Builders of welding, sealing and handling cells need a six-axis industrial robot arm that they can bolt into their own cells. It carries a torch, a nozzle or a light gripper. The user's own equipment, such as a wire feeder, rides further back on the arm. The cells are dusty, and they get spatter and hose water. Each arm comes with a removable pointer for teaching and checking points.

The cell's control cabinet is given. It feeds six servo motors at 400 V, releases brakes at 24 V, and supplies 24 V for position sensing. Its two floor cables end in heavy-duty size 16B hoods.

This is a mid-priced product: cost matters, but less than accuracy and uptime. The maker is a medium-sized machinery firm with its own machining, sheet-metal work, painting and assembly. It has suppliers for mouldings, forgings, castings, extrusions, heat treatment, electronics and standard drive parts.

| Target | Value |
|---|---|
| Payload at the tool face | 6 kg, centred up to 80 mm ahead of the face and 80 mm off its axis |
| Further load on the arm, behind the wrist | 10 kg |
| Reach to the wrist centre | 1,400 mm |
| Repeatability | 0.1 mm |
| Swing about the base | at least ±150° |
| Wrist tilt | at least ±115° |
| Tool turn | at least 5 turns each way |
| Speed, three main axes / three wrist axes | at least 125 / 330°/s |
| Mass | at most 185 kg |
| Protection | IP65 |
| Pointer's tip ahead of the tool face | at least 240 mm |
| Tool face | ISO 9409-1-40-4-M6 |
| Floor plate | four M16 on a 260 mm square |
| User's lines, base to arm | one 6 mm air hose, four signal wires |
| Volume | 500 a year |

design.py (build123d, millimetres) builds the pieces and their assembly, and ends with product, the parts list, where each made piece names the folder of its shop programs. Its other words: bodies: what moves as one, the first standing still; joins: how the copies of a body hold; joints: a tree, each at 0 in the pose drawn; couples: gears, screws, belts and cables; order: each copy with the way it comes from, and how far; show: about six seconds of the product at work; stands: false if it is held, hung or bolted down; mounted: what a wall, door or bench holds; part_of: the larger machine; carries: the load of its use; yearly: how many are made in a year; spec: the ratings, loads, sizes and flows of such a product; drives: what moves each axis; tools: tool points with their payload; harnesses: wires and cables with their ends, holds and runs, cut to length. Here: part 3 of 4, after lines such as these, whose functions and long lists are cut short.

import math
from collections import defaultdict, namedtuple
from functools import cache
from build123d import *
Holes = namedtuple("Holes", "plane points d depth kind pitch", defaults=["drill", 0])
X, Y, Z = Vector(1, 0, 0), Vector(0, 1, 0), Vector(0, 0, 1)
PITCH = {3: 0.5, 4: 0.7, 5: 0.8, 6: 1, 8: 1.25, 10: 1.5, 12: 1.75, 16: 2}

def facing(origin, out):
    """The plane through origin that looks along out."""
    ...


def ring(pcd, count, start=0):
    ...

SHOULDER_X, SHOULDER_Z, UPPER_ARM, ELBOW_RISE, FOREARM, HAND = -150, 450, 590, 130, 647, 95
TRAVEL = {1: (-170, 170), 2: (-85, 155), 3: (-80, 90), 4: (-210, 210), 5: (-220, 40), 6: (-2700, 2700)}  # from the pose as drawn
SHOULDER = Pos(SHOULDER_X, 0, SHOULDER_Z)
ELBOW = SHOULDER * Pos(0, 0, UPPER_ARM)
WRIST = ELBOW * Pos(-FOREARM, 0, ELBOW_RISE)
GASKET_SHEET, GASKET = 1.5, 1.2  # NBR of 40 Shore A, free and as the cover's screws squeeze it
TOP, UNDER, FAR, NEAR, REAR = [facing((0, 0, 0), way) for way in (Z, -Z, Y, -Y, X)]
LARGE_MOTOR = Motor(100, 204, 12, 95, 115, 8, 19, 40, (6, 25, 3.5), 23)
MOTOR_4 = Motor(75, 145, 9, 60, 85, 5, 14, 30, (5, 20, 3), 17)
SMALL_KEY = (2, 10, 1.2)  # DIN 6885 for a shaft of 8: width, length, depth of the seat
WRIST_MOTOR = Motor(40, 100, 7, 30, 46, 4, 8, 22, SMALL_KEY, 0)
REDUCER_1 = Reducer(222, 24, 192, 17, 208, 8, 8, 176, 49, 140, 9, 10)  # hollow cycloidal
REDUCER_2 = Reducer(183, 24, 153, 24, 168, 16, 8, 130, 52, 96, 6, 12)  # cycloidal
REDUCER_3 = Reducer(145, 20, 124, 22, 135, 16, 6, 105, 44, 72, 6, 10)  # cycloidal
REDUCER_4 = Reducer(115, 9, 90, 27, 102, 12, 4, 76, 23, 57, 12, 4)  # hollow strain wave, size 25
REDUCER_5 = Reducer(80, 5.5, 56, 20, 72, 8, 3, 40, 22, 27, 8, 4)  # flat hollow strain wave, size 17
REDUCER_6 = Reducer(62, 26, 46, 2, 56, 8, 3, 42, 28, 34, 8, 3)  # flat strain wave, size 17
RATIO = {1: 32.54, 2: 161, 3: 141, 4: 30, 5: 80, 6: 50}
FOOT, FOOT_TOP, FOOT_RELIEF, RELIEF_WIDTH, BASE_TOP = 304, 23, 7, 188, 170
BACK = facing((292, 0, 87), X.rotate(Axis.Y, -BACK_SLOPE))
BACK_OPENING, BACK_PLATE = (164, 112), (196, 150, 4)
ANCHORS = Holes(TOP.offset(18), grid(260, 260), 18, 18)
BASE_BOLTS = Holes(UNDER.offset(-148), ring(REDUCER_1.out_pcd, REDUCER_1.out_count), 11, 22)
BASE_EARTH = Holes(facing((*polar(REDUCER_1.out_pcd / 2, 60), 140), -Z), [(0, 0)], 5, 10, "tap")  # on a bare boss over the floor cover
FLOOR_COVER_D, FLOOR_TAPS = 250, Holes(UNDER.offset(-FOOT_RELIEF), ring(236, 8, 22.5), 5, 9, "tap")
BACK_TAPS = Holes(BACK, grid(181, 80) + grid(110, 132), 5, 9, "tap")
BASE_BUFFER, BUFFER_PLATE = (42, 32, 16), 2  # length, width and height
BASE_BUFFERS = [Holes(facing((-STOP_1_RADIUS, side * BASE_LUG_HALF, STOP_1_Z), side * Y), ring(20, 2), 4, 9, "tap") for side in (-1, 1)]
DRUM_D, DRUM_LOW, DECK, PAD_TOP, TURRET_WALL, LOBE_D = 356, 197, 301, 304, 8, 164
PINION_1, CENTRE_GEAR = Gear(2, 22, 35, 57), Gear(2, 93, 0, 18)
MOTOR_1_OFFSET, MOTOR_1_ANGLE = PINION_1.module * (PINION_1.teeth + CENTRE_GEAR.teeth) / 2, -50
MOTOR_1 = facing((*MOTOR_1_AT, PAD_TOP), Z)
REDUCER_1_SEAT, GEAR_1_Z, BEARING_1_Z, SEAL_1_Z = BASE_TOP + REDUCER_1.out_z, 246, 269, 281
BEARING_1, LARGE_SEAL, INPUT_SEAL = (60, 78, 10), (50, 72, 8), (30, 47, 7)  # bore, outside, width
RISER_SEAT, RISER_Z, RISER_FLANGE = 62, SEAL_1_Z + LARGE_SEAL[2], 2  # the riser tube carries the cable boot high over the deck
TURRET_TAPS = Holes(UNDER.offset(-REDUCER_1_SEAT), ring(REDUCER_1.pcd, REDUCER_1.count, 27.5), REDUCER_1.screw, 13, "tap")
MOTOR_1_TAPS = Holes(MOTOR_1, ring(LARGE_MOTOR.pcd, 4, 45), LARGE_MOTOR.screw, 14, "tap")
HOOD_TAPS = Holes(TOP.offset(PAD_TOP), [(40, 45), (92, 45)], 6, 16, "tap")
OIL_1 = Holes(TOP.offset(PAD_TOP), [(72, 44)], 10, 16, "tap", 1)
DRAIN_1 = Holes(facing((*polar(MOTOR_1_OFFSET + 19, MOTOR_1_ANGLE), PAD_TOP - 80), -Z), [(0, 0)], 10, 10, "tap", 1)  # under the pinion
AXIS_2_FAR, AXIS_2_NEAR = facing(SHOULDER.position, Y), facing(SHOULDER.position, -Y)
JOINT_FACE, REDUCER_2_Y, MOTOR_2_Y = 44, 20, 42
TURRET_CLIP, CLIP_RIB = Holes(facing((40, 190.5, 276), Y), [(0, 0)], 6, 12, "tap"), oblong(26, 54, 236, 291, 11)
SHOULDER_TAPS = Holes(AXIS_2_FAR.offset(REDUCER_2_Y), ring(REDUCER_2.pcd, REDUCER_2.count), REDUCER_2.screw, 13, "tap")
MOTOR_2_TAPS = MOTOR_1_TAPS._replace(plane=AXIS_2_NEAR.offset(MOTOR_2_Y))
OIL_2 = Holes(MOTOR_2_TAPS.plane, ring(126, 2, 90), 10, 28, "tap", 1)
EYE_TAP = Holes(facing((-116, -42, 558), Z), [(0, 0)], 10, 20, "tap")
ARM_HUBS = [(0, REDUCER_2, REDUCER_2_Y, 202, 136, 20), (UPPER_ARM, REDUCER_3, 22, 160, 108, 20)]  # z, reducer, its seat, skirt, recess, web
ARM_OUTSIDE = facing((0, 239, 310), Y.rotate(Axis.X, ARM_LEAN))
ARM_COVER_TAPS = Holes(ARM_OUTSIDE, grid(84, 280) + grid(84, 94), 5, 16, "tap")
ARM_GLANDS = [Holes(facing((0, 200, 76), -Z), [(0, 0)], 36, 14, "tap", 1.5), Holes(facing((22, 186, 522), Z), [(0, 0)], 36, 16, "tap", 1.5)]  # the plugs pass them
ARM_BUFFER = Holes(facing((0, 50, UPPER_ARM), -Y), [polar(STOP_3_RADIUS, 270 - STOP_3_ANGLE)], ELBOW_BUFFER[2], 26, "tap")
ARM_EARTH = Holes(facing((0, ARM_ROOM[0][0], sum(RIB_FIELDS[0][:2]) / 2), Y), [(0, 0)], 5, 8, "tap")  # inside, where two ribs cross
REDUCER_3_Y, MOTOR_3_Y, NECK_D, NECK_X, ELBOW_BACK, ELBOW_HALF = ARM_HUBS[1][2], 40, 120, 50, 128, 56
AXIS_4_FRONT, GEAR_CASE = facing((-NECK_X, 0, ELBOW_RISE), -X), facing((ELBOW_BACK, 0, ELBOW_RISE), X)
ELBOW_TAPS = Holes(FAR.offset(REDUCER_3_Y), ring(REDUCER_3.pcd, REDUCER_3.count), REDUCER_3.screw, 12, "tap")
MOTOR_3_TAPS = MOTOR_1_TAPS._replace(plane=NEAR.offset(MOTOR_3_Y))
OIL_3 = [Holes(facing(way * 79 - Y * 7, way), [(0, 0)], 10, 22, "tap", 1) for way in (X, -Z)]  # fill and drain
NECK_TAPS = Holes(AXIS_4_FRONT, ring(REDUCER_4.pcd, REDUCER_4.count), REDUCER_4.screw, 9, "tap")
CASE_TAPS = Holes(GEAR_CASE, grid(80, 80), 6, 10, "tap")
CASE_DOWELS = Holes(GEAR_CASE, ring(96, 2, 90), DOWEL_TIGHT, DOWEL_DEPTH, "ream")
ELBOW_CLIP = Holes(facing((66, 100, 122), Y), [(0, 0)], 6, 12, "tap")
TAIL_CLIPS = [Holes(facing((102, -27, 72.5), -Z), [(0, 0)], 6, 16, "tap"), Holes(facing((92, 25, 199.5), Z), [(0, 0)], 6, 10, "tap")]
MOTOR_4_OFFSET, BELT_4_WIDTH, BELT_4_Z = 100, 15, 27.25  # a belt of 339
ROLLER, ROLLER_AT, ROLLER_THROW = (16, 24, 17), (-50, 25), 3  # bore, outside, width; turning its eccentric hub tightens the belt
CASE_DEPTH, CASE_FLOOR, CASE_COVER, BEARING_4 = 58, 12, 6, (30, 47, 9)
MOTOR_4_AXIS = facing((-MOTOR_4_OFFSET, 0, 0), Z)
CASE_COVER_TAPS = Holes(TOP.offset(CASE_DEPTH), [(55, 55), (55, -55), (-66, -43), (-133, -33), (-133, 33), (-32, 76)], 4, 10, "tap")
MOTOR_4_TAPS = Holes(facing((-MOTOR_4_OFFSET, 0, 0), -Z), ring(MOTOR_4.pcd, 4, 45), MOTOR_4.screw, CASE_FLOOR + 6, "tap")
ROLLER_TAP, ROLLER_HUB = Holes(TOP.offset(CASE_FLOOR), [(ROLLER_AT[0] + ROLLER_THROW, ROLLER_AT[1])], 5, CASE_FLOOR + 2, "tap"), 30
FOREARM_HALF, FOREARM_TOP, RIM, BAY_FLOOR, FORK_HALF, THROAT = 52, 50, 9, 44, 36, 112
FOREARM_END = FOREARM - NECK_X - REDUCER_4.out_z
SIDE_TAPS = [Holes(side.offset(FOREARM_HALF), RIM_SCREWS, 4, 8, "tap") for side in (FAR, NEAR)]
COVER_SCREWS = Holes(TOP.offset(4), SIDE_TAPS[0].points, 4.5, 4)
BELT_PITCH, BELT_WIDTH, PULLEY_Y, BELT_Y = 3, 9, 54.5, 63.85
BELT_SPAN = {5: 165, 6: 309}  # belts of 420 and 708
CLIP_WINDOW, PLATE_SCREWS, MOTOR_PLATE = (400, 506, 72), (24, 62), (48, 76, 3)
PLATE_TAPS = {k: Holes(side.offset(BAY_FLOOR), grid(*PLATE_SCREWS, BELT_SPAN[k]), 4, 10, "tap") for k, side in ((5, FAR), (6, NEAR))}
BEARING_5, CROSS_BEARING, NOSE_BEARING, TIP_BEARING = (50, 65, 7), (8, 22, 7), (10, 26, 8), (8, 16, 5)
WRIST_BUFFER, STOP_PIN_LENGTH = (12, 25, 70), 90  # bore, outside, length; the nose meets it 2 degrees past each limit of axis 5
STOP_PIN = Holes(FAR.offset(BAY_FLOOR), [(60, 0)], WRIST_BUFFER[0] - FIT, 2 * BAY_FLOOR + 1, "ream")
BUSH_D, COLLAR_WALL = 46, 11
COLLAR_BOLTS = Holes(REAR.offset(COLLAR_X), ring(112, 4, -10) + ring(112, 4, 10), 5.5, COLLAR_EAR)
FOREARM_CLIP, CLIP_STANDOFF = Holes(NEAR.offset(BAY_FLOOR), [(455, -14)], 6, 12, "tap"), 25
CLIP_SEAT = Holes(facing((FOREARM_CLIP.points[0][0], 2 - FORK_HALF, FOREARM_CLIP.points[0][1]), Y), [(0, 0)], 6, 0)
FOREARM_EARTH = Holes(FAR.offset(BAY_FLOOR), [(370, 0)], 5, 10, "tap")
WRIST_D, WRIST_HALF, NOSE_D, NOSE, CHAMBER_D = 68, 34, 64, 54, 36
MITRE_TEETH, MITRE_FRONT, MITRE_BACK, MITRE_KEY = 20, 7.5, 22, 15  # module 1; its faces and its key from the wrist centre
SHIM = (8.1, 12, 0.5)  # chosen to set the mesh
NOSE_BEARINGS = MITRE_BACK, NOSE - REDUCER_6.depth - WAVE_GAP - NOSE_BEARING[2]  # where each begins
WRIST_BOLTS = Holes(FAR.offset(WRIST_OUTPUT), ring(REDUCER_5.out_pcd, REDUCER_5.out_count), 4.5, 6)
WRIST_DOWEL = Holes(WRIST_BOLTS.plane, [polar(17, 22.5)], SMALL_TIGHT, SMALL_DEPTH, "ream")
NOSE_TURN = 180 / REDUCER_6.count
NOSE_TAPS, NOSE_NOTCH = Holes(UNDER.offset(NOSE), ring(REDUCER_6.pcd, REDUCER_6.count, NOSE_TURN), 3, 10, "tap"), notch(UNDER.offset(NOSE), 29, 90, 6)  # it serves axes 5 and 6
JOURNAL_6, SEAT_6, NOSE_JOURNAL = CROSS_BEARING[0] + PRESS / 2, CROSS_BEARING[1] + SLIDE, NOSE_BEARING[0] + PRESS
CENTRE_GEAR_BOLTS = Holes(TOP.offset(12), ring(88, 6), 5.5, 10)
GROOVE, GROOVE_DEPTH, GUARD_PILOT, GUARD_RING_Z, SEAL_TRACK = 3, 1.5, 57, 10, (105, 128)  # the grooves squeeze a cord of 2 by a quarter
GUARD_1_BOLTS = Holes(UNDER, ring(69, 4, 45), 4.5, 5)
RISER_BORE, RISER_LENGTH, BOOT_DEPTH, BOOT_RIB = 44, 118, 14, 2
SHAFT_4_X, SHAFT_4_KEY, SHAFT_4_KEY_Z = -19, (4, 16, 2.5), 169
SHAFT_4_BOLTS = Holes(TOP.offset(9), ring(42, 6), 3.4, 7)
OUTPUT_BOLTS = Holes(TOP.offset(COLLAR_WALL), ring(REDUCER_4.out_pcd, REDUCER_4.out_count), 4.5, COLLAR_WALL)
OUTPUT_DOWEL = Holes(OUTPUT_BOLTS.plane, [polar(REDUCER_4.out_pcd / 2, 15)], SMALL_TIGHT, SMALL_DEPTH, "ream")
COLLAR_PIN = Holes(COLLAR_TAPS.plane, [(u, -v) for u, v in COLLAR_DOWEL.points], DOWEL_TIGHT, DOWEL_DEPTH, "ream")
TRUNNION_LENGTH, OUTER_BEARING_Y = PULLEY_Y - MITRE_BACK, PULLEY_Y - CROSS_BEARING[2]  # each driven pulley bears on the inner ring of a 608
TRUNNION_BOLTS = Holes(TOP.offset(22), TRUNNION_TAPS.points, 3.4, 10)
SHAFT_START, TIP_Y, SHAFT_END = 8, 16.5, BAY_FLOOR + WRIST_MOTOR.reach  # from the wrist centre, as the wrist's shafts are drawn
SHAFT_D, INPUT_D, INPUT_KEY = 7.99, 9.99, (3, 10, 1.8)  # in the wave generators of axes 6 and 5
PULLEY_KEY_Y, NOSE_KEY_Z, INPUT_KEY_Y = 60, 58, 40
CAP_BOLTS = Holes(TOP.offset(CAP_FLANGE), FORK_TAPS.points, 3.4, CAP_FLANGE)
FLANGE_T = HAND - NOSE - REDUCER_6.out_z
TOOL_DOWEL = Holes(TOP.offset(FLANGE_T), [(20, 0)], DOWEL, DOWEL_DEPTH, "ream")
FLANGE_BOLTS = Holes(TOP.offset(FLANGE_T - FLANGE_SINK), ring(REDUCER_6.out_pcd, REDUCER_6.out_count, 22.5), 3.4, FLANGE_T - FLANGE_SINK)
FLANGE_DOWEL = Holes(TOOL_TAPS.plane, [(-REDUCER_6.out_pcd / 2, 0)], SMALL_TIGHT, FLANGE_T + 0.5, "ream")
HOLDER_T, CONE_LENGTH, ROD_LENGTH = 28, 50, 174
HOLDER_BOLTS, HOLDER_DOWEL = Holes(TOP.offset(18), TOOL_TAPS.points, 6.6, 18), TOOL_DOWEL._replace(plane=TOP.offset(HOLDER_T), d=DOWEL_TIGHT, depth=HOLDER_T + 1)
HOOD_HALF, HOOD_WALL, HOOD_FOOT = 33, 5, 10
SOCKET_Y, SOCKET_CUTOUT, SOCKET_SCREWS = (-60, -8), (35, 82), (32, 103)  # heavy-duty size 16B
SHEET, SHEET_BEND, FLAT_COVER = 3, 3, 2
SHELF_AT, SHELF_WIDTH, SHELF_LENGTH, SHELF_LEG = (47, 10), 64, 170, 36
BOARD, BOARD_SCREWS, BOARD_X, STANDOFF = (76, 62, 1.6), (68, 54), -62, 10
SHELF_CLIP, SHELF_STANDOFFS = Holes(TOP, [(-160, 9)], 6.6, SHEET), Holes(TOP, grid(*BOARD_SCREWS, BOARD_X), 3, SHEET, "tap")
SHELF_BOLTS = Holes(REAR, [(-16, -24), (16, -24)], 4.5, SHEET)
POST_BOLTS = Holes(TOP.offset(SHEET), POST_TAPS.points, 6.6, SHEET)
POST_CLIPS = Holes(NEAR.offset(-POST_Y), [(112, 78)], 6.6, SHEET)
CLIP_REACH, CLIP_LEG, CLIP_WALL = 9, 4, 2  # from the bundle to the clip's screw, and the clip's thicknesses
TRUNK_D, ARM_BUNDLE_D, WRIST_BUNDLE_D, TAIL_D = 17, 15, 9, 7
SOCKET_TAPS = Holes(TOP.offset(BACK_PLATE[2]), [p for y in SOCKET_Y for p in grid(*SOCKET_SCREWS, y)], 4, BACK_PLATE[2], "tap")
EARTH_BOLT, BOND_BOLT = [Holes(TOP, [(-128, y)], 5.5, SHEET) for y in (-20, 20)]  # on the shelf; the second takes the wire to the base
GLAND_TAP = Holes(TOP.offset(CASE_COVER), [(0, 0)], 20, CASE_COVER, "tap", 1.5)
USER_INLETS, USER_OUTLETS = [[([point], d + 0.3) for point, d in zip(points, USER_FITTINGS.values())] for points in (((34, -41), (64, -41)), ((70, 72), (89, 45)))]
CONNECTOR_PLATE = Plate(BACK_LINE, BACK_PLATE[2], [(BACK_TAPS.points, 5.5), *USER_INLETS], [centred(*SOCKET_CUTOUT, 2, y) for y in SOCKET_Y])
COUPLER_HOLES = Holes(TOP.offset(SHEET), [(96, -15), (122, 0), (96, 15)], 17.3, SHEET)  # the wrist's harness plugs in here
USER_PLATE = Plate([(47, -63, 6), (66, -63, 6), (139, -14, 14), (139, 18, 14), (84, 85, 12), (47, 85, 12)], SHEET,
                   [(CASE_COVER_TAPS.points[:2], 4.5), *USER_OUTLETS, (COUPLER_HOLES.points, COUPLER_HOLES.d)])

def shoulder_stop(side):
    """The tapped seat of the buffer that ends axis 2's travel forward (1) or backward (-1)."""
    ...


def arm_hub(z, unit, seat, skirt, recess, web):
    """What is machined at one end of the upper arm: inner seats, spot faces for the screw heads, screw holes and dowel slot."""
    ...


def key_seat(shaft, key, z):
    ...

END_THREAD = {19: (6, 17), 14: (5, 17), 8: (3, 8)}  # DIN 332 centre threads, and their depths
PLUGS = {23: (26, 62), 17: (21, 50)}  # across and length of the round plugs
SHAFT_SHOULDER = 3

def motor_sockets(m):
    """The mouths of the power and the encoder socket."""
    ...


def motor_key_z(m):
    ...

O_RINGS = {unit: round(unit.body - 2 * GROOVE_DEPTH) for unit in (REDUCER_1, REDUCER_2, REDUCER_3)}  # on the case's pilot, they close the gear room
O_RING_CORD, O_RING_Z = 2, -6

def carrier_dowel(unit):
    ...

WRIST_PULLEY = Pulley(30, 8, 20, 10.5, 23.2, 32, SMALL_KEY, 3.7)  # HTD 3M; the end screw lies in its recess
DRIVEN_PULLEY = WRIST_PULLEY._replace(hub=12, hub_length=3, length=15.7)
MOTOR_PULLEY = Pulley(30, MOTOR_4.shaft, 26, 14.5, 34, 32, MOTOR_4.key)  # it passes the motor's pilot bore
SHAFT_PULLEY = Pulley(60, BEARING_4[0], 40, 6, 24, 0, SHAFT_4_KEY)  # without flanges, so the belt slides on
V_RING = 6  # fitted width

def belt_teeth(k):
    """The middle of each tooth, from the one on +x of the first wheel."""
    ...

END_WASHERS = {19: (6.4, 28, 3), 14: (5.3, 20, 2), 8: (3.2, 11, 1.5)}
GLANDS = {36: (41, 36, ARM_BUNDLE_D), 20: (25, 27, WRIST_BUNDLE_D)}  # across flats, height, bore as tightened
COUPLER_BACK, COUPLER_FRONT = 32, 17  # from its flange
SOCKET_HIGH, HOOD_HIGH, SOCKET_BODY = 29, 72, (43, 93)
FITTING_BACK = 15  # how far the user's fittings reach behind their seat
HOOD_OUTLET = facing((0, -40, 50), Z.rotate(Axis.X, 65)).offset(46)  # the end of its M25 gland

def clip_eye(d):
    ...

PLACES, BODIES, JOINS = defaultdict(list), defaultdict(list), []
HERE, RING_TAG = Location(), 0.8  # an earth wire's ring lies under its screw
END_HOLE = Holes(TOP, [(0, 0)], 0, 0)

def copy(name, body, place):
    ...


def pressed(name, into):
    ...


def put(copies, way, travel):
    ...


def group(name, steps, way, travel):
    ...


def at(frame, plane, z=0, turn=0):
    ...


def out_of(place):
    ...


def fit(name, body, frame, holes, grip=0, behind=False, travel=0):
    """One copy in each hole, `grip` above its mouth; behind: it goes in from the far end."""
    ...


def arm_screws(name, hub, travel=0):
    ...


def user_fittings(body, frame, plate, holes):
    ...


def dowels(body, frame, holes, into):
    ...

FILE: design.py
def bearing(name, place, outer_body, inner_body, shaft=None):
    """Both rings; the outer slides in its seat, and the inner is pressed onto the shaft or else clamped."""
    outer, inner = copy(f"{name} outer ring", outer_body, place), copy(f"{name} inner ring", inner_body, place)
    if shaft:
        pressed(inner, shaft)
    return [outer, inner]


def motor(name, body, k, place, turn=0):
    return [copy(f"{name} {part}", body, place) for part in ("stator", "brake", "encoder")] + [copy(f"{name} rotor", f"rotor {k}", place * Rot(0, 0, turn))]


def key_in(body, frame, shaft, key, z):
    seat = at(frame, key_seat(shaft, key, z))
    return put(copy(f"Key {key[0]}x{key[1]}", body, seat), out_of(seat), 10)


def geared_motor(name, m, body, k, place, turn, gear, gear_z, screw, end, washer):
    """A motor with its key, its gear and the end screw."""
    rotor, shaft = f"rotor {k}", place * Rot(0, 0, turn)
    steps = [{"put": motor(name, body, k, place, turn)}, key_in(rotor, shaft, m.shaft, m.key, motor_key_z(m)),
             put(copy(gear, rotor, shaft * Pos(0, 0, gear_z)), out_of(place), m.reach + 5)]
    if washer:
        steps.append(put(copy(washer, rotor, shaft * Pos(0, 0, end)), out_of(place), 10))
        end += END_WASHERS[m.shaft][2]
    return steps + [fit(screw, rotor, shaft, END_HOLE, end)]


def end_screw(body, face):
    """The washer and the screw that draw a hub onto a shaft of 8."""
    return [put(copy("End washer 11", body, face), out_of(face), 10), fit("Button screw M3x8", body, face, END_HOLE, END_WASHERS[8][2])]


def driven_pulley(body, side):
    return [key_in(body, at(WRIST, side), JOURNAL_6, SMALL_KEY, PULLEY_KEY_Y) | {"path": [list(X * 2), list(side.z_dir * 15)]},
            put(copy("Driven pulley", body, at(WRIST, side, PULLEY_Y)), side.z_dir, 20),
            *end_screw(body, at(WRIST, side, PULLEY_Y + DRIVEN_PULLEY.length - DRIVEN_PULLEY.recess))]


def mitre_gear(body, place):
    return [put(copy("Shim", body, place * Pos(0, 0, MITRE_BACK - SHIM[2])), -out_of(place), 20), key_in(body, place, JOURNAL_6, SMALL_KEY, MITRE_KEY),
            put(copy("Mitre gear", body, place), -out_of(place), 20), *end_screw(body, at(place, UNDER, -MITRE_FRONT))]


def wrist_motor(k, side):
    place = at(WRIST, side, BAY_FLOOR) * Pos(BELT_SPAN[k], 0, 0)
    unit, *hub = geared_motor("Wrist motor", WRIST_MOTOR, "forearm", k, place, 0, "Pulley", SHAFT_SHOULDER, "Button screw M3x8",
                              SHAFT_SHOULDER + WRIST_PULLEY.length - WRIST_PULLEY.recess, "End washer 11")
    steps = [unit, put(copy("Tension plate", "forearm", place), side.z_dir, 30),
             fit("Screw M4x10", "forearm", place, Holes(TOP, ring(WRIST_MOTOR.pcd, 4, 45), 0, 0), MOTOR_PLATE[2]), *hub]
    return [*group(f"motor {k}", steps, side.z_dir, 115), fit("Screw M4x10", "forearm", WRIST, PLATE_TAPS[k], MOTOR_PLATE[2]),
            {"put": [copy(f"Axis {k} belt", "forearm", at(WRIST, side, BELT_Y))], "in_place": "wound"}]  # endless: it slips on with the motor slid forward


def clip(d, body, frame, holes, index, turn, screw, nut=False):
    one = holes._replace(points=[holes.points[index]])
    place = at(frame, holes.plane) * Pos(*one.points[0]) * Rot(0, 0, turn)
    behind = [fit("Nut M6", body, frame, one, behind=True)] if nut else []
    return [put(copy(f"Cable clip {d}", body, place), out_of(place), 25), fit(screw, body, frame, one, CLIP_LEG), *behind]


def covered(gasket, cover, body, frame, plane):
    return [put(copy(gasket, body, at(frame, plane)), plane.z_dir, 30), put(copy(cover, body, at(frame, plane, GASKET)), plane.z_dir, 30)]


def o_ring(unit, body, place):
    return put(copy(f"O-ring {O_RINGS[unit]}", body, place * Pos(0, 0, O_RING_Z)), -out_of(place), unit.depth)


AT_REDUCER_1, AT_CENTRE_GEAR = at(HERE, UNDER, -REDUCER_1_SEAT), Pos(0, 0, GEAR_1_Z) * Rot(0, 0, MOTOR_1_ANGLE)
AT_GUARD_1 = Pos(0, 0, BASE_TOP - GUARD_1_BOLTS.depth)
AT_REDUCER_2, AT_REDUCER_3, AT_REDUCER_4 = at(HERE, AXIS_2_FAR, REDUCER_2_Y), at(ELBOW, FAR, REDUCER_3_Y), at(ELBOW, AXIS_4_FRONT)
AT_REDUCER_5, AT_REDUCER_6 = at(WRIST, NEAR, -BAY_FLOOR), at(WRIST, UNDER, NOSE)
AT_CASE, AT_SHAFT_4 = at(ELBOW, GEAR_CASE), at(ELBOW, GEAR_CASE, SHAFT_4_X - ELBOW_BACK)
AT_ROLLER = AT_CASE * Pos(*ROLLER_AT, CASE_FLOOR)
AT_BUSH, AT_TRUNNION = at(WRIST, REAR, FOREARM_END - COLLAR_WALL), at(WRIST, NEAR, MITRE_BACK)
AT_INPUT, AT_CAP = at(WRIST, FAR), at(WRIST, FAR, BAY_FLOOR + REDUCER_5.flange)
AT_CROSS, AT_NOSE = at(WRIST, NEAR), at(WRIST, UNDER, 0, 180 / MITRE_TEETH)
AT_FLANGE, AT_TOOL, AT_PAD = at(WRIST, UNDER, HAND - FLANGE_T), at(WRIST, UNDER, HAND), Pos(0, 0, PAD_TOP)
AT_PLATE, AT_USER_PLATE = at(HERE, BACK, GASKET), at(ELBOW, GEAR_CASE, CASE_DEPTH + GASKET + CASE_COVER)
AT_SHELF = at(AT_PLATE, Plane((*SHELF_AT, 0), x_dir=Z, z_dir=Y))
AT_SOCKETS = [AT_PLATE * Pos(y, 0, BACK_PLATE[2]) for y in SOCKET_Y]
AT_MOTOR = {1: at(HERE, facing(MOTOR_1.origin, -Z), 0, -90), 2: at(HERE, AXIS_2_FAR, -MOTOR_2_Y), 3: at(ELBOW, FAR, -MOTOR_3_Y, -90), 4: at(AT_CASE, MOTOR_4_AXIS)}
LOWER_HUB, UPPER_HUB = [arm_hub(*hub) for hub in ARM_HUBS]


def build_axis_1():
    tube = [{"put": [copy("Axis 1 guard tube", "base", AT_GUARD_1)]}, put(copy("O-ring 54", "base", AT_GUARD_1 * Pos(0, 0, GUARD_RING_Z)), Z, 125)]
    reducer = [{"put": [copy("Reducer 1 case", "turret", AT_REDUCER_1 * Rot(0, 0, 27.5)), copy("Reducer 1 carrier", "base", AT_REDUCER_1),
                        copy("Reducer 1 input", "centre gear", AT_REDUCER_1 * Rot(0, 0, -MOTOR_1_ANGLE))]},
               dowels("base", AT_REDUCER_1, carrier_dowel(REDUCER_1), "Reducer 1 carrier-1"),
               o_ring(REDUCER_1, "turret", AT_REDUCER_1), put(copy("Centre gear", "centre gear", AT_CENTRE_GEAR), Z, 20), fit("Screw M5x16", "centre gear", AT_CENTRE_GEAR, CENTRE_GEAR_BOLTS),
               put(bearing("Bearing 6812", Pos(0, 0, BEARING_1_Z), "turret", "centre gear", shaft="Centre gear-1"), Z, 20),
               *group("guard tube", tube, -Z, 145), fit("Screw M4x12", "base", AT_GUARD_1, GUARD_1_BOLTS)]
    turret = [{"put": [copy("Turret", "turret", HERE)]}, put(pressed(copy("Riser tube", "turret", Pos(0, 0, RISER_Z)), "Turret-1"), -Z, 220),
              put(pressed(copy("Lip seal 50", "turret", at(HERE, UNDER, -SEAL_1_Z - LARGE_SEAL[2])), "Turret-1"), -Z, 100),
              put(pressed(copy("Lip seal 50", "turret", AT_MOTOR[1] * Pos(0, 0, 6)), "Turret-1"), Z, 20),
              *group("reducer 1", reducer, -Z, 150), fit("Screw M8x35", "turret", HERE, TURRET_TAPS, REDUCER_1.flange), fit("Oil plug", "turret", HERE, DRAIN_1)]
    drive = geared_motor("Large motor", LARGE_MOTOR, "turret", 1, AT_MOTOR[1], 180 / PINION_1.teeth - 40, "Axis 1 pinion", SHAFT_SHOULDER, "Screw M6x35",
                         SHAFT_SHOULDER + PINION_1.end, "End washer 28")
    buffers = [step for taps in BASE_BUFFERS
               for step in (put(copy("Base buffer", "base", at(HERE, taps.plane)), taps.plane.z_dir, 20), fit("Screw M4x10", "base", HERE, taps, BUFFER_PLATE))]
    return [{"put": [copy("Base", "base", HERE)]}, *buffers,
            *group("turret", turret, Z, 60), fit("Screw M10x35", "base", HERE, BASE_BOLTS),
            *group("motor 1", drive, Z, 80), fit("Screw M8x25", "turret", HERE, MOTOR_1_TAPS, LARGE_MOTOR.flange), fit("Oil plug", "turret", HERE, OIL_1)]


def coaxial_drive(k, body, housing, frame, place, taps, screw, motor_taps, unit):
    """Seal, cycloidal reducer and motor of axis 2 or 3."""
    drive = geared_motor("Large motor", LARGE_MOTOR, body, k, AT_MOTOR[k], 0, f"Reducer {k} input", 0, "Screw M6x45", 70, None)
    reducer = [{"put": [copy(f"Reducer {k} case", body, place), copy(f"Reducer {k} carrier", "upper arm", place)]}, o_ring(unit, body, place),
               dowels("upper arm", place, carrier_dowel(unit), f"Reducer {k} carrier-1")]
    return [put(pressed(copy("Lip seal 30", body, AT_MOTOR[k] * Pos(0, 0, 11)), housing), Y, 90),
            *group(f"reducer {k}", reducer, Y, 90), fit(screw, body, frame, taps, unit.flange),
            *group(f"motor {k}", drive, -Y, 100), fit("Screw M8x25", body, frame, motor_taps, LARGE_MOTOR.flange)]


def build_axis_2():
    arm = [{"put": [copy("Upper arm", "upper arm", SHOULDER)]}, fit("Elbow buffer", "upper arm", SHOULDER, ARM_BUFFER, travel=30)]
    return [*coaxial_drive(2, "turret", "Turret-1", HERE, AT_REDUCER_2, SHOULDER_TAPS, "Screw M8x35", MOTOR_2_TAPS, REDUCER_2), fit("Oil plug", "turret", HERE, OIL_2, travel=30),
            *[fit("Shoulder buffer", "turret", HERE, shoulder_stop(side)) for side in (1, -1)], put(copy("Eye bolt", "turret", at(HERE, EYE_TAP.plane, 0, -35)), Z, 20),
            *group("upper arm", arm, Y, 60), *arm_screws("Screw M12x40", LOWER_HUB)]


def build_elbow():
    key = at(AT_SHAFT_4, key_seat(BEARING_4[0], SHAFT_4_KEY, SHAFT_4_KEY_Z))
    reducer = [{"put": [copy("Reducer 4 case", "elbow", AT_REDUCER_4), copy("Reducer 4 output", "forearm", AT_REDUCER_4), copy("Reducer 4 input", "hollow shaft", AT_REDUCER_4)]},
               put(copy("Axis 4 hollow shaft", "hollow shaft", AT_SHAFT_4), X, 10), fit("Screw M3x12", "hollow shaft", AT_SHAFT_4, SHAFT_4_BOLTS)]
    groove = min(belt_teeth(4), key=lambda tooth: tooth.X) - MOTOR_4_AXIS.origin
    drive = geared_motor("Motor 4", MOTOR_4, "elbow", 4, AT_MOTOR[4], math.degrees(math.atan2(groove.Y, groove.X)), "Motor pulley", SHAFT_SHOULDER, "Screw M5x20",
                         SHAFT_SHOULDER + MOTOR_PULLEY.length, "End washer 20")
    case = [{"put": [copy("Gear case", "elbow", AT_CASE)]}, *group("motor 4", drive, -X, 50), fit("Screw M5x20", "elbow", AT_CASE, MOTOR_4_TAPS, MOTOR_4.flange)]
    elbow = [{"put": [copy("Elbow housing", "elbow", ELBOW)]}, dowels("elbow", ELBOW, CASE_DOWELS, "Elbow housing-1"), *[fit("Oil plug", "elbow", ELBOW, hole, -1) for hole in OIL_3],
             *coaxial_drive(3, "elbow", "Elbow housing-1", ELBOW, AT_REDUCER_3, ELBOW_TAPS, "Screw M6x30", MOTOR_3_TAPS, REDUCER_3),
             *group("reducer 4", reducer, -X, 230), fit("Screw M4x16", "elbow", ELBOW, NECK_TAPS, REDUCER_4.flange),
             *group("gear case", case, X, 60), fit("Screw M6x20", "elbow", ELBOW, CASE_TAPS, CASE_FLOOR),
             put(bearing("Bearing 6906", AT_CASE * Pos(0, 0, CASE_FLOOR - BEARING_4[2]), "elbow", "hollow shaft"), X, 60),
             put(copy("Key 4x16", "hollow shaft", key), out_of(key), 8) | {"path": [list(out_of(key) * 8), list(X * 50)]},
             put(copy("Shaft pulley", "hollow shaft", AT_CASE * Pos(0, 0, CASE_FLOOR)), X, 50),
             put(copy("Lock nut", "hollow shaft", AT_CASE * Pos(0, 0, CASE_FLOOR + SHAFT_PULLEY.length)), X, 30),
             {"put": [copy("Axis 4 belt", "elbow", AT_CASE * Pos(0, 0, BELT_4_Z))], "in_place": "wound"},  # endless: it is slack until the roller is in
             put([copy("Tension roller hub", "elbow", AT_ROLLER), copy("Tension roller shell", "tension roller", AT_ROLLER)], X, 50),
             fit("Screw M5x40", "elbow", AT_CASE, ROLLER_TAP, ROLLER_HUB)]
    return [*group("elbow", elbow, -Y, 120), *arm_screws("Screw M10x35", UPPER_HUB, 100)]

def build_axis_5():
    """The screws of the reducer's case go in last, once the trunnion's bearing has lined the wrist up."""
    stop = at(WRIST, FAR) * Pos(*STOP_PIN.points[0])
    shaft = [{"put": [copy("Axis 5 input shaft", "input 5", AT_INPUT)]}, key_in("input 5", AT_INPUT, INPUT_D, INPUT_KEY, INPUT_KEY_Y),
             put(bearing("Bearing 608", AT_INPUT * Pos(0, 0, OUTER_BEARING_Y), "forearm", "input 5", "Axis 5 input shaft-1"), Y, 25)]
    inner, outer = [bearing("Bearing 608", AT_CROSS * Pos(0, 0, z), "wrist", "cross shaft", "Cross shaft-1") for z in (MITRE_BACK, OUTER_BEARING_Y)]
    cross = [{"put": [copy("Cross shaft", "cross shaft", AT_CROSS)]}, put(outer, -Y, 35)]
    trunnion = [{"put": [copy("Trunnion", "wrist", AT_TRUNNION)]},
                put(bearing("Bearing 6810", at(WRIST, NEAR, BAY_FLOOR - BEARING_5[2]), "forearm", "wrist", "Trunnion-1"), -Y, 25),
                *group("cross shaft", cross, -Y, 55), put(inner, Y, 25), *mitre_gear("cross shaft", AT_CROSS)]
    return [put(pressed(copy("Wrist buffer", "forearm", stop * Pos(0, 0, -WRIST_BUFFER[2] / 2)), "Stop pin-1"), Z, 70),
            put(pressed(copy("Stop pin", "forearm", stop * Pos(0, 0, -STOP_PIN_LENGTH / 2)), "Forearm-1"), Y, 100),
            *group("wrist body", [{"put": [copy("Wrist body", "wrist", WRIST)]}, dowels("wrist", WRIST, WRIST_DOWEL, "Wrist body-1")], -X, 90),
            put([copy("Reducer 5 case", "forearm", AT_REDUCER_5), copy("Reducer 5 output", "wrist", AT_REDUCER_5), copy("Reducer 5 input", "input 5", AT_REDUCER_5)], Y, 35),
            fit("Screw M4x12", "wrist", WRIST, WRIST_BOLTS, behind=True), *group("input shaft", shaft, Y, 40),
            put(bearing("Bearing 688", AT_INPUT * Pos(0, 0, TIP_Y), "wrist", "input 5", "Axis 5 input shaft-1"), -Y, 80),
            *group("trunnion", trunnion, -Y, 55), put(copy("Bearing retainer", "wrist", at(WRIST, NEAR, BAY_FLOOR)), -Y, 30),
            fit("Screw M3x20", "wrist", AT_TRUNNION, TRUNNION_BOLTS, FLAT_COVER),
            put(copy("Bearing cap", "forearm", AT_CAP), Y, 25), fit("Screw M3x16", "forearm", AT_CAP, CAP_BOLTS), *driven_pulley("input 5", FAR)]


def build_axis_6():
    inner, outer = [bearing("Bearing 6000", AT_NOSE * Pos(0, 0, z), "wrist", "nose shaft", "Nose shaft-1") for z in NOSE_BEARINGS]
    nose = [{"put": [copy("Nose shaft", "nose shaft", AT_NOSE)]}, put(inner, Z, 25), put(outer, -Z, 25),
            key_in("nose shaft", AT_NOSE, SHAFT_D, SMALL_KEY, NOSE_KEY_Z), *mitre_gear("nose shaft", AT_NOSE)]
    reducer = [copy("Reducer 6 case", "wrist", AT_REDUCER_6 * Rot(0, 0, NOSE_TURN)), copy("Reducer 6 output", "flange", AT_REDUCER_6 * Rot(0, 0, NOSE_TURN)),
               copy("Reducer 6 input", "nose shaft", AT_NOSE * Pos(0, 0, NOSE))]
    flange = [{"put": [copy("Tool flange", "flange", AT_FLANGE)]}, dowels("flange", AT_FLANGE, FLANGE_DOWEL._replace(plane=UNDER), "Tool flange-1")]
    return [*group("nose shaft", nose, -Z, 55), put(copy("Wave washer", "wrist", at(WRIST, UNDER, NOSE_BEARINGS[1] + NOSE_BEARING[2])), -Z, 20),
            put(reducer, -Z, 25), fit("Screw M3x35", "wrist", WRIST, NOSE_TAPS, REDUCER_6.flange),
            *group("tool flange", flange, -Z, 10), fit("Screw M3x16", "flange", AT_FLANGE, FLANGE_BOLTS), *driven_pulley("cross shaft", NEAR)]


def build_forearm():
    """The flange goes onto reducer 4 in the open. The forearm is built and run with its wrist on the bench, and then screwed to the flange from outside."""
    flange = [{"put": [copy("Forearm flange", "forearm", AT_BUSH)]}, *[dowels("forearm", AT_BUSH, hole, "Forearm flange-1") for hole in (OUTPUT_DOWEL, COLLAR_PIN)],
              put(copy("Tube bush", "forearm", AT_BUSH), X, 25), put(pressed(copy("Axis 4 guard tube", "forearm", AT_BUSH * Pos(0, 0, 2)), "Tube bush-1"), X, 35)]
    forearm = [{"put": [copy("Forearm", "forearm", WRIST)]}, *build_axis_5(), *build_axis_6(),
               *sorted(wrist_motor(5, FAR) + wrist_motor(6, NEAR), key=lambda step: "in_place" in step)]
    screws = [fit("Screw M5x16", "forearm", WRIST, COLLAR_BOLTS._replace(points=[(y, z)]), behind=True) | {"path": [[-16.5, 0, 0], [0, y / 20, z / 20], [-20, 0, 0], [-60, y, z]]}
              for y, z in COLLAR_BOLTS.points]
    return [*group("forearm flange", flange, -X, 290), fit("Screw M4x16", "forearm", AT_BUSH, OUTPUT_BOLTS, behind=True),
            *group("forearm", forearm, -X, 20), *screws]


def close_gear_case():
    plated, plain = [CASE_COVER_TAPS._replace(points=points) for points in (CASE_COVER_TAPS.points[:2], CASE_COVER_TAPS.points[2:])]
    plate = [{"put": [copy("User plate", "elbow", AT_USER_PLATE)]}, *user_fittings("elbow", AT_USER_PLATE, USER_PLATE, USER_OUTLETS),
             fit("Coupler M17", "elbow", AT_USER_PLATE, COUPLER_HOLES), fit("Panel nut M17", "elbow", AT_USER_PLATE, COUPLER_HOLES, behind=True)]
    return [put(pressed(copy("V-ring", "forearm", AT_CASE * Pos(0, 0, CASE_DEPTH + GASKET - V_RING)), "Axis 4 guard tube-1"), X, 15),
            *covered("Gear gasket", "Gear cover", "elbow", ELBOW, GEAR_CASE.offset(CASE_DEPTH)), fit("Screw M4x16", "elbow", AT_CASE, plain, GASKET + CASE_COVER),
            *group("user plate", plate, X, 20), fit("Screw M4x16", "elbow", AT_CASE, plated, GASKET + CASE_COVER + SHEET),
            fit("Gland M20", "elbow", AT_CASE * Pos(0, 0, CASE_DEPTH + GASKET), GLAND_TAP), fit("Clip standoff", "forearm", WRIST, CLIP_SEAT),
            *clip(WRIST_BUNDLE_D, "forearm", WRIST * Pos(0, CLIP_STANDOFF, 0), CLIP_SEAT, 0, 90, "Screw M6x12"), fit("Button screw M5x8", "forearm", WRIST, FOREARM_EARTH, RING_TAG)]


def build_wiring():
    """The arm's harness is joined to the panel on the bench. Its plugs are drawn up through axis 1 and the upper arm as the panel slides in; then its holds are closed."""
    inward, up = -BACK.z_dir, BACK.y_dir
    shelf = [{"put": [copy("Board shelf", "base", AT_SHELF)]}, fit("Standoff", "base", AT_SHELF, SHELF_STANDOFFS),
             put(copy("Encoder board", "base", AT_SHELF * Pos(BOARD_X, 0, STANDOFF)), up, 10), fit("Screw M3x8", "base", AT_SHELF, SHELF_STANDOFFS, STANDOFF + BOARD[2])]
    sockets = [[copy("Base socket", "base", place), *[copy("Locking lever", "base", place * Rot(0, 0, turn)) for turn in (0, 180)]] for place in AT_SOCKETS]
    panel = [{"put": [copy("Connector plate", "base", AT_PLATE)]}, *[put(socket, -inward, 15) for socket in sockets],
             fit("Screw M4x8", "base", AT_PLATE, SOCKET_TAPS, 4), *user_fittings("base", AT_PLATE, CONNECTOR_PLATE, USER_INLETS),
             *group("shelf", shelf, inward, 20), fit("Screw M4x8", "base", AT_SHELF, SHELF_BOLTS, behind=True),
             fit("Button screw M5x12", "base", AT_SHELF, EARTH_BOLT, RING_TAG), fit("Nut M5", "base", AT_SHELF, EARTH_BOLT, RING_TAG, True),
             fit("Button screw M5x12", "base", AT_SHELF, BOND_BOLT, RING_TAG), fit("Nut M5", "base", AT_SHELF, BOND_BOLT, behind=True),
             *clip(TRUNK_D, "base", AT_SHELF, SHELF_CLIP, 0, 90, "Screw M6x16", nut=True)]
    plugs = [put([copy(f"Plug M{m.plug}", body, at(AT_MOTOR[k], mouth)) for mouth in motor_sockets(m)], out_of(AT_MOTOR[k]), 11)
             for k, m, body in ((1, LARGE_MOTOR, "turret"), (2, LARGE_MOTOR, "turret"), (3, LARGE_MOTOR, "elbow"), (4, MOTOR_4, "elbow"))]
    return [put(copy("Cable post", "turret", AT_PAD), Z, 40), fit("Screw M6x12", "turret", AT_PAD, POST_BOLTS._replace(points=POST_BOLTS.points[1:])),
            put(copy("Connector gasket", "base", at(HERE, BACK)), -inward, 10), *group("connector panel", panel, -inward, 180),
            fit("Button screw M5x8", "base", HERE, BASE_EARTH, RING_TAG),
            put(pressed(copy("Cable boot", "turret", Pos(0, 0, RISER_Z + RISER_LENGTH)), "Riser tube-1"), Z, 20),
            *clip(TAIL_D, "turret", AT_PAD, POST_BOLTS, 0, 90, "Screw M6x16"), *clip(TRUNK_D, "turret", AT_PAD, POST_CLIPS, 0, 180, "Screw M6x16", nut=True),
            *clip(ARM_BUNDLE_D, "turret", HERE, TURRET_CLIP, 0, 90, "Screw M6x12"),
            *[fit("Gland M36", "upper arm", SHOULDER, seat) for seat in ARM_GLANDS], fit("Button screw M5x8", "upper arm", SHOULDER, ARM_EARTH, RING_TAG, travel=140),
            *clip(ARM_BUNDLE_D, "elbow", ELBOW, ELBOW_CLIP, 0, 65, "Screw M6x12"), *[step for taps in TAIL_CLIPS for step in clip(TAIL_D, "elbow", ELBOW, taps, 0, 180, "Screw M6x12")],
            *plugs, fit("Plug M17", "elbow", AT_USER_PLATE, COUPLER_HOLES, COUPLER_FRONT - SHEET, True, 11), fit("Screw M5x12", "base", HERE, BACK_TAPS, GASKET + BACK_PLATE[2])]


def build_covers():
    steps = [*covered("Floor gasket", "Floor cover", "base", HERE, FLOOR_TAPS.plane), fit("Button screw M5x10", "base", HERE, FLOOR_TAPS, GASKET + FLAT_COVER),
             put(copy("Cable hood", "turret", AT_PAD), Z, 200) | {"path": [[0, 0, 5], [33, 0, 27], [0, 0, 180]]}, fit("Screw M6x20", "turret", HERE, HOOD_TAPS, HOOD_FOOT),
             *covered("Arm gasket", "Arm cover", "upper arm", SHOULDER, ARM_OUTSIDE), fit("Button screw M5x12", "upper arm", SHOULDER, ARM_COVER_TAPS, GASKET + SHEET)]
    for taps in SIDE_TAPS:
        steps += [*covered("Forearm gasket", "Forearm cover", "forearm", WRIST, taps.plane), fit("Button screw M4x12", "forearm", WRIST, taps, GASKET + COVER_SCREWS.depth)]
    steps += [fit("Anchor screw", "base", HERE, ANCHORS._replace(points=[(x, y)])) | {"path": [[0, 0, 50], [0, y, 0]]} for x, y in ANCHORS.points]
    holder = [{"put": [copy("Stylus holder", "flange", AT_TOOL)]}, dowels("flange", AT_TOOL, TOOL_DOWEL._replace(plane=UNDER), "Stylus holder-1")]
    steps += [*group("stylus holder", holder, -Z, 15), fit("Screw M6x25", "flange", AT_TOOL, HOLDER_BOLTS)]
    for name, z in (("cone", HOLDER_T), ("rod", HOLDER_T + CONE_LENGTH), ("tip", HOLDER_T + CONE_LENGTH + ROD_LENGTH)):
        steps.append(put(copy(f"Stylus {name}", "flange", AT_TOOL * Pos(0, 0, z)), -Z, 25))
    JOINS.extend([f"Base plug-{k // 2 + 1}", f"Locking lever-{k + 1}", "snap"] for k in range(4))
    return steps + [put([copy("Base plug", "base", place * Pos(0, 0, SOCKET_HIGH)) for place in AT_SOCKETS], BACK.z_dir, 20)]


ORDER = build_axis_1() + build_axis_2() + build_elbow() + build_forearm() + close_gear_case() + build_wiring() + build_covers()


# ---- Wiring. The control cabinet is left out
# Rails:  400 V three-phase from the cabinet's six servo drivers (motors 1 to 3: 4.2 A, peak 12.6; motor 4: 1 A, peak 3; motors 5 and 6: 0.4 A, peak 1.2);
#         24 V from its six brake outputs (0.6, 0.4 and 0.25 A; the brakes close without it); 24 V, 0.12 A from its encoder interface.
#         The encoder board steps that down to 5 V within 2%, 0.48 A; the farthest encoder gets 4.9 V, and 4.8 V at the least.
#         The cabinet's stop button cuts the drivers and the brake outputs.
# Motor k and brake k:  driver k, pins 6k-5 to 6k of the power socket, six single wires to the motor's power plug; 5 and 6 by a plug pair each at the elbow.
#                       The M17 and M23 servo plugs are rated 630 V. The crimped contacts of motors 5 and 6 get their housings once they have passed axis 4.
# Encoder k:            input k, signal socket, J1 and J2 of the encoder board (fuse, converter), one screened cable; 5 and 6 by a third plug pair.
#                       The encoders count their turns with gears and need no cell. Each screen has its own pin, and the board earths it through its standoffs.
# Earth:                the socket's own earth terminal, which mates first, to the shelf, and from there by a wire each to a screw in the base, the upper arm and the forearm;
#                       each motor, and the link that it is bolted to, also by its own wire.
# User lines:           one air hose and four signal cores, straight through from the base's plate to the elbow's.
# Sealing:              the harnesses come finished and tested, potted in polyurethane behind each outer plug and into a round, tight collar at the boot and each gland.
#                       Outside the castings the power wires lie in a closed polyurethane sleeve, their second insulation.
# Twist:                along axes 1 and 4 the wires lie loose and greased, so each twists alone: at most 520 degrees a metre; the thin cables bear 560.
ENCODER_LINES, ENCODER_CABLE = [f"D{k}{pole}" for k in TRAVEL for pole in "PN"], {"kind": "4x0.14 screened FEP robot cable with drain wire", "d": 3.2}
LINK_PINS = dict(enumerate(["+24V", *ENCODER_LINES[::2], *["SCREEN"] * 3, "GND", *ENCODER_LINES[1::2], *["SCREEN"] * 3], 1))
MOTOR_AMPS = {1: (4.2, 0.6), 2: (4.2, 0.6), 3: (4.2, 0.6), 4: (1, 0.4), 5: (0.4, 0.25), 6: (0.4, 0.25)}
BOARD_AMPS = 0.12
ELBOW_PAIRS = {"pair 5": 7, "pair 6": 7, "pair encoders": 12}  # pins
M23_PINS, M17_PINS = (1, 2, 6, "PE", 4, 5), (1, 2, 3, "PE", 4, 5)  # U, V, W, earth and brake in the servo plugs; the earth contact of an M23 stands in place of pin 3
MAIN_EARTH, EARTH_WIRE, ON_BENCH = "1.5 mm2 green-yellow", "0.75 mm2 PTFE 600 V green-yellow", {"after": "@shelf"}


def encoder_nets(k):
    return ["VENC", "GND", f"D{k}P", f"D{k}N", "SCREEN"]


def encoder_pins(k):
    return dict(enumerate(encoder_nets(k), 5 * k - 4))


def link_pins(net):
    return [str(pin) for pin in LINK_PINS if LINK_PINS[pin] == net]


def on_copy(name, plane):
    piece, number = name.rsplit("-", 1)
    return Plane(at(PLACES[piece][int(number) - 1], plane))


def hold(name, plane):
    return {"by": name, "at": list(on_copy(name, plane).origin), "along": list(on_copy(name, plane).z_dir), "after": name}


def clipped(d, number):
    return hold(f"Cable clip {d}-{number}", clip_eye(d))


def glanded(thread, number):
    return hold(f"Gland M{thread}-{number}", TOP.offset(GLANDS[thread][1] - 5))


def end(name, plane, by, **more):
    mouth = on_copy(more.get("drawn", name), plane)
    return {"on": name, "by": by, "at": list(mouth.origin), "out": list(mouth.z_dir), "row": list(mouth.x_dir)} | more


def plugged(name, size, number, pins, **more):
    plug = f"Plug M{size}-{number}"
    return end(name, TOP.offset(PLUGS[size][1]), f"M{size} {pins}", drawn=plug, after=plug, **more)


def arm_ends():
    ends = {"power": end("Base socket-1", UNDER.offset(8), "heavy-duty 40", drawn="Base socket-1", amps=16, keyed="by coding pins", **ON_BENCH),
            "board": {"board": "Encoder board-1", "ref": "J2", **ON_BENCH},
            "earth": end("Board shelf-1", Plane((*EARTH_BOLT.points[0], 0), x_dir=Z, z_dir=-Y), "ring M5", **ON_BENCH),
            "links earth": end("Board shelf-1", Plane((*EARTH_BOLT.points[0], -SHEET), x_dir=-Z, z_dir=-Y), "ring M5", mm2=1.5, **ON_BENCH),
            "arm earth": end("Upper arm-1", Plane(ARM_EARTH.plane.origin, x_dir=Y, z_dir=-Z), "ring M5")}
    for n, (use, pins) in enumerate((("power", 6), ("encoder", 9))):
        for k in (1, 2, 3):
            ends[f"{use} {k}"] = plugged(f"Large motor brake-{k}", 23, 2 * k - 1 + n, pins)
        ends[f"{use} 4"] = plugged("Motor 4 brake-1", 17, n + 1, pins)
    for n, (name, pins) in enumerate(ELBOW_PAIRS.items(), 1):
        ends[name] = plugged(f"Coupler M17-{n}", 17, n + 2, pins, keyed="by its coding")
    for place, number, when in (("in", 2, ON_BENCH), ("out", 1, {})):
        ends[f"air {place}"] = end(f"Air union-{number}", UNDER.offset(FITTING_BACK), "fitting", **when)
        ends[f"user {place}"] = end(f"User socket-{number}", UNDER.offset(FITTING_BACK), "M12 5", **when)
    return ends


def wrist_ends():
    ends = {"earth": end("Forearm-1", Plane(FOREARM_EARTH.plane.from_local_coords(FOREARM_EARTH.points[0]), x_dir=Y, z_dir=X), "ring M5")}
    for n, (name, pins) in enumerate(ELBOW_PAIRS.items(), 1):
        ends[name] = end(f"Coupler M17-{n}", TOP.offset(COUPLER_BACK), f"M17 {pins}", drawn=f"Coupler M17-{n}", keyed="by its coding")
    for k in (5, 6):
        stator, (power, encoder) = f"Wrist motor stator-{k - 4}", motor_sockets(WRIST_MOTOR)
        ends[f"power {k}"] = end(stator, power, "M17 7", keyed="by the length of its branch", fitted_in_place=True)
        ends[f"encoder {k}"] = end(stator, encoder, "M8 5", keyed="by the length of its branch")
    return ends


def motor_wires(k, start, stop, pins=M17_PINS):
    phase, brake = MOTOR_AMPS[k]
    cores = [(f"U{k}", 0.75, "black", phase), (f"V{k}", 0.75, "brown", phase), (f"W{k}", 0.75, "grey", phase), ("PE", 0.75, "green-yellow", 0),
             (f"BRAKE{k}", 0.25, "red", brake), (f"BRAKE{k}_0V", 0.25, "blue", brake)]
    return [[net, f"{start}.{a}", f"{stop}.{b}", f"{mm2} mm2 PTFE 600 V {colour}", amps] for a, b, (net, mm2, colour, amps) in zip(pins, M23_PINS if k < 4 else M17_PINS, cores)]


def encoder_cable(k, start, first, stop, last=1):
    cores = zip(encoder_nets(k), ("red", "black", "white", "blue", "grey"), (0.08, 0.08, 0.02, 0.02, 0))
    return ENCODER_CABLE | {"from": start, "to": stop, "cores": [[net, str(first + n), str(last + n), colour, amps] for n, (net, colour, amps) in enumerate(cores)]}


def link_cable(k):
    pins = *link_pins(f"D{k}P"), *link_pins(f"D{k}N"), link_pins("SCREEN")[k - 1]
    return {"kind": "2x0.14 screened twisted pair with drain wire", "d": 2.4, "from": "signal", "to": "board",
            "cores": [[LINK_PINS[int(pin)], pin, pin, colour, 0.02] for pin, colour in zip(pins, ("white", "blue", "grey"))]}


def sleeved(*via):
    return {"via": list(via), "cover": "sleeve"}


def floor_cable(name, number, d, amps, length, x):
    # It is several metres long and has a core for each pin; only its first stretch is laid
    return {"name": name, "runs": [["hood", length, "cabinet"]], "cables": [{"kind": "dark green robot cable", "d": d, "from": "hood", "to": "cabinet", "amps": amps}],
            "ends": {"hood": end(f"Base socket-{number}", HOOD_OUTLET, "heavy-duty 40", drawn=f"Base plug-{number}", amps=16, keyed="by coding pins"),
                     "cabinet": {"by": "open", "at": [x, -160, d / 2], "out": [0, 1, 0]}}}


HARNESSES = [
    {"name": "Arm", "after": "@connector panel", "ends": arm_ends(),
     "holds": {"shelf": clipped(TRUNK_D, 1), "boot": hold("Cable boot-1", TOP.offset(-5)), "hood": clipped(TRUNK_D, 2), "deck": clipped(ARM_BUNDLE_D, 1),
               "arm in": glanded(36, 1), "arm out": glanded(36, 2), "elbow": clipped(ARM_BUNDLE_D, 2), **{f"tail {k}": clipped(TAIL_D, k - 1) for k in (2, 3, 4)}},
     "runs": [sleeved("power", 215, [215, -50, 66], [170, 5, 78], "shelf"), ["board", 60, "shelf"], ["power", 185, [230, -62, 55], [175, -25, 58], "earth"],
              ["links earth", 118, [178, -6, 68], [168, 22, 80], "shelf"],
              ["air in", 220, [245, 20, 34], [185, -2, 52], [165, 15, 80], "shelf"], ["user in", 190, [225, 40, 30], [190, 0, 42], [162, 8, 72], "shelf"],
              ["shelf", 510, [55, 18, 30], [5, 2, 60], [0, 0, BASE_TOP], [0, 0, DECK], "boot"], sleeved("boot", 190, [15, 0, 445], [55, 0, 456], [110, 0, 425], "hood"),
              sleeved("hood", 150, [137, -20, 335], [141, -55, 335], "power 1"), ["hood", 195, [137, -25, 322], [141, -75, 322], "encoder 1"],
              sleeved("hood", 120, [112, -14, 330], "tail 2"), sleeved("tail 2", 280, [15, -33, 318], [-15, -52, 320], [-90, -60, 335], [-128, -75, 375], "power 2"),
              ["tail 2", 320, [14, -33, 312], [-20, -56, 312], [-110, -56, 322], [-160, -72, 368], "encoder 2"],
              sleeved("hood", 300, [134, 35, 330], [128, 110, 305], [95, 185, 293], "deck"),
              sleeved("deck", 410, [-60, 200, 285], [-150, 200, 320], [-165, 200, 410], "arm in"),
              sleeved("arm in", 518, "arm out"), ["arm in", 220, "arm earth"],
              sleeved("arm out", 275, [-150, 180, 1070], [-185, 150, 1115], [-150, 115, 1150], "elbow"),
              sleeved("elbow", 225, [-50, 105, 1170], [-36, 75, 1110], "tail 3"), sleeved("tail 3", 125, "power 3"), ["tail 3", 145, "encoder 3"],
              sleeved("elbow", 145, [-55, 95, 1215], "tail 4"), sleeved("tail 4", 145, [-38, -35, 1246], [-38, -74, 1228], "power 4"),
              ["tail 4", 175, [-32, -35, 1248], [-28, -92, 1228], "encoder 4"],
              sleeved("elbow", 85, "pair 5"), sleeved("elbow", 80, "pair 6"), sleeved("elbow", 80, "pair encoders"), ["elbow", 155, "air out"], ["elbow", 99, "user out"]],
     "wires": [*[wire for k in TRAVEL for wire in motor_wires(k, "power", f"power {k}" if k < 5 else f"pair {k}", range(6 * k - 5, 6 * k + 1))],
               ["PE", "power.PE", "earth.1", MAIN_EARTH], ["PE", "links earth.1", "arm earth.1", EARTH_WIRE], ["PE", "links earth.1", "pair 5.6", EARTH_WIRE]],
     "cables": [*[encoder_cable(k, "board", min(encoder_pins(k)), f"encoder {k}") for k in (1, 2, 3, 4)],
                *[encoder_cable(k, "board", min(encoder_pins(k)), "pair encoders", pin) for k, pin in ((5, 1), (6, 7))],
                {"kind": "black PU hose 6x4", "d": 6, "from": "air in", "to": "air out"},
                ENCODER_CABLE | {"from": "user in", "to": "user out", "cores": [["USER_SCREEN", "5", "5", "grey", 0]]
                                 + [[f"USER{pin}", str(pin), str(pin), colour, 0.5] for pin, colour in enumerate(("brown", "white", "blue", "black"), 1)]}]},
    {"name": "Wrist", "after": "@user plate", "ends": wrist_ends(), "holds": {"axis 4": glanded(20, 1), "forearm": clipped(WRIST_BUNDLE_D, 1)},
     "runs": [sleeved("pair 5", 175, [130, 50, 1162], "axis 4"), sleeved("pair 6", 210, [142, 62, 1170], "axis 4"), sleeved("pair encoders", 175, [130, 50, 1178], "axis 4"),
              ["axis 4", 430, "forearm"], ["forearm", 100, "earth"],
              sleeved("forearm", 215, [-450, 5, 1142], [-505, 15, 1142], "power 5"), ["forearm", 235, [-450, 0, 1199], [-510, -4, 1199], "encoder 5"],
              sleeved("forearm", 64, "power 6"), ["forearm", 82, "encoder 6"]],
     "wires": [wire for k in (5, 6) for wire in motor_wires(k, f"pair {k}", f"power {k}")] + [["PE", "pair 5.6", "earth.1", EARTH_WIRE]],
     "cables": [encoder_cable(k, "pair encoders", pin, f"encoder {k}") for k, pin in ((5, 1), (6, 7))]},
    {"name": "Base earth", "after": "@connector panel",
     "ends": {"shelf": end("Board shelf-1", Plane((*BOND_BOLT.points[0], 0), x_dir=Z, z_dir=-X), "ring M5", **ON_BENCH),
              "base": end("Base-1", Plane(BASE_EARTH.plane.origin, x_dir=-Z, z_dir=X), "ring M5")},
     "runs": [["shelf", 140, [105, 70, 95], "base"]], "wires": [["PE", "shelf.1", "base.1", MAIN_EARTH]]},
    {"name": "Signal link", **ON_BENCH,
     "ends": {"signal": end("Base socket-2", UNDER.offset(8), "heavy-duty 40", drawn="Base socket-2", amps=16, keyed="by coding pins"), "board": {"board": "Encoder board-1", "ref": "J1"}},
     "runs": [["signal", 145, [250, -8, 95], [240, 15, 135], "board"]], "cables": [*map(link_cable, TRAVEL)],
     "wires": [[net, f"signal.{pin}", f"board.{pin}", f"AWG24 {colour}", BOARD_AMPS] for net, colour in (("+24V", "red"), ("GND", "black")) for pin in link_pins(net)]},
    floor_cable("Motor cable", 1, 17, MOTOR_AMPS[1][0], 160, 500),
    floor_cable("Signal cable", 2, 13, BOARD_AMPS, 220, 520),
]


# ---- The list of pieces
RED = "#c81e14 paint"
MADE = {
    ("ductile iron", RED): ["Base", "Turret"],
    ("aluminium A356", RED): ["Upper arm", "Elbow housing", "Gear case", "Forearm", "Forearm cover", "Cable hood"],
    ("aluminium A356", "dark grey paint"): ["Wrist body"],
    ("case-hardening steel 16MnCr5", "bright steel"): ["Axis 1 pinion"],
    ("alloy steel 42CrMo4", "bright steel"): ["Centre gear"],
    ("steel C45", "bright steel"): ["Axis 4 hollow shaft", "Axis 5 input shaft", "Cross shaft", "Nose shaft", "Axis 1 guard tube", "Trunnion"],
    ("stainless steel 304", "bright steel"): ["Axis 4 guard tube"],
    ("acetal (POM)", "white plastic"): ["Tube bush"],
    ("alloy steel 42CrMo4", "blackened steel"): ["Tool flange"],
    ("aluminium 6061-T6", RED): ["Forearm flange"],
    ("aluminium 6061-T6", "aluminium"): ["Riser tube", "Bearing cap", "Stylus holder", "Stylus cone", "Stylus rod"],
    ("stainless steel 303", "bright steel"): ["Stylus tip"],
    ("mild steel S235", "zinc steel"): ["Connector plate", "User plate", "Board shelf", "Cable post", "Floor cover", "Tension plate", "Bearing retainer"],
    ("aluminium 5052-H32", RED): ["Arm cover", "Gear cover"],
    ("rubber NBR", "black rubber"): ["Connector gasket", "Arm gasket", "Floor gasket", "Gear gasket"],
    ("rubber NBR", "#c81e14 plastic"): ["Forearm gasket"],
    ("FR4", "green plastic"): ["Encoder board"],
}
PIECES = {name: {"folder": name.lower().replace(" ", "_"), "material": material, "finish": finish} for (material, finish), names in MADE.items() for name in names}


def threads(points, d, z0, z1, male=False, pitch=0, plane=Plane.XY):
    return [{"male": male, "d": d, "pitch": pitch or PITCH[d], "from": list(plane.from_local_coords((*p, z0))), "to": list(plane.from_local_coords((*p, z1)))} for p in points]


def buy(name, what, material, finish, grams, tapped=()):
    PIECES[name] = {"bought": what, "material": material, "finish": finish, "grams": grams} | ({"threads": tapped} if tapped else {})


def list_motors():
    for name, m, rating, grams in (("Large motor", LARGE_MOTOR, "400 V 1.5 kW 4.8 N m, to 5000 rpm", 6400), ("Motor 4", MOTOR_4, "400 V 400 W 1.1 N m", 2500),
                                   ("Wrist motor", WRIST_MOTOR, "400 V 100 W 0.32 N m, keyed shaft, M17 servo socket for 630 V and M8 encoder socket", 700)):
        what = f"AC servo motor {rating}, flange {m.side}, IP65 with shaft seal, 24 V spring brake and batteryless multi-turn encoder"
        thread, depth = END_THREAD[m.shaft]
        sockets = [t for mouth in motor_sockets(m) for t in threads(CENTRE, m.plug, 0, -10, True, 1, mouth)] if m.plug else ()
        buy(f"{name} stator", what, "aluminium", "black paint", round(0.55 * grams), () if m.plug else threads(ring(m.pcd, 4, 45), m.screw, 0, -m.flange))
        buy(f"{name} brake", what, "steel", "black paint", round(0.17 * grams), sockets)
        buy(f"{name} encoder", what, "aluminium", "black paint", round(0.06 * grams))
        buy(f"{name} rotor", what, "steel", "bright steel", round(0.22 * grams), threads(CENTRE, thread, m.reach, m.reach - depth))


def list_reducers():
    inputs = {1: threads(CENTRE_GEAR_BOLTS.points, 5, -29, -21), 4: threads(SHAFT_4_BOLTS.points, 3, -33, -27.5)}
    for k, unit, kind, grams in ((1, REDUCER_1, "hollow cycloidal reducer, RV-50C class, 490 N m", (3750, 10050, 770)), (2, REDUCER_2, "cycloidal reducer, RV-60N class, 600 N m", (3500, 5220, 180)),
                                 (3, REDUCER_3, "cycloidal reducer, RV-20E class, 167 N m", (1800, 2720, 180)), (4, REDUCER_4, "strain wave reducer, hollow unit 25, 27 N m", (1400, 420, 250)),
                                 (5, REDUCER_5, "strain wave reducer, flat hollow unit 17, 22 N m", (340, 140, 70)), (6, REDUCER_6, "strain wave reducer, flat unit 17, 11 N m", (270, 130, 60))):
        what = f"{kind}, {RATIO[k]} to 1, with output bearing and seal"
        tapped = threads(ring(unit.out_pcd, unit.out_count), unit.out_screw, unit.out_z, unit.out_z - 1.5 * unit.out_screw - 2.5)
        buy(f"Reducer {k} case", what, "alloy steel", {4: RED, 6: "bright steel"}.get(k, "blackened steel"), grams[0])
        buy(f"Reducer {k} {'carrier' if k < 4 else 'output'}", what, "alloy steel", "bright steel", grams[1],
            tapped + (threads(GUARD_1_BOLTS.points, 4, unit.out_z, unit.out_z - 8.5) if k == 1 else []))
        buy(f"Reducer {k} input", what, "alloy steel", "bright steel", grams[2], inputs.get(k))
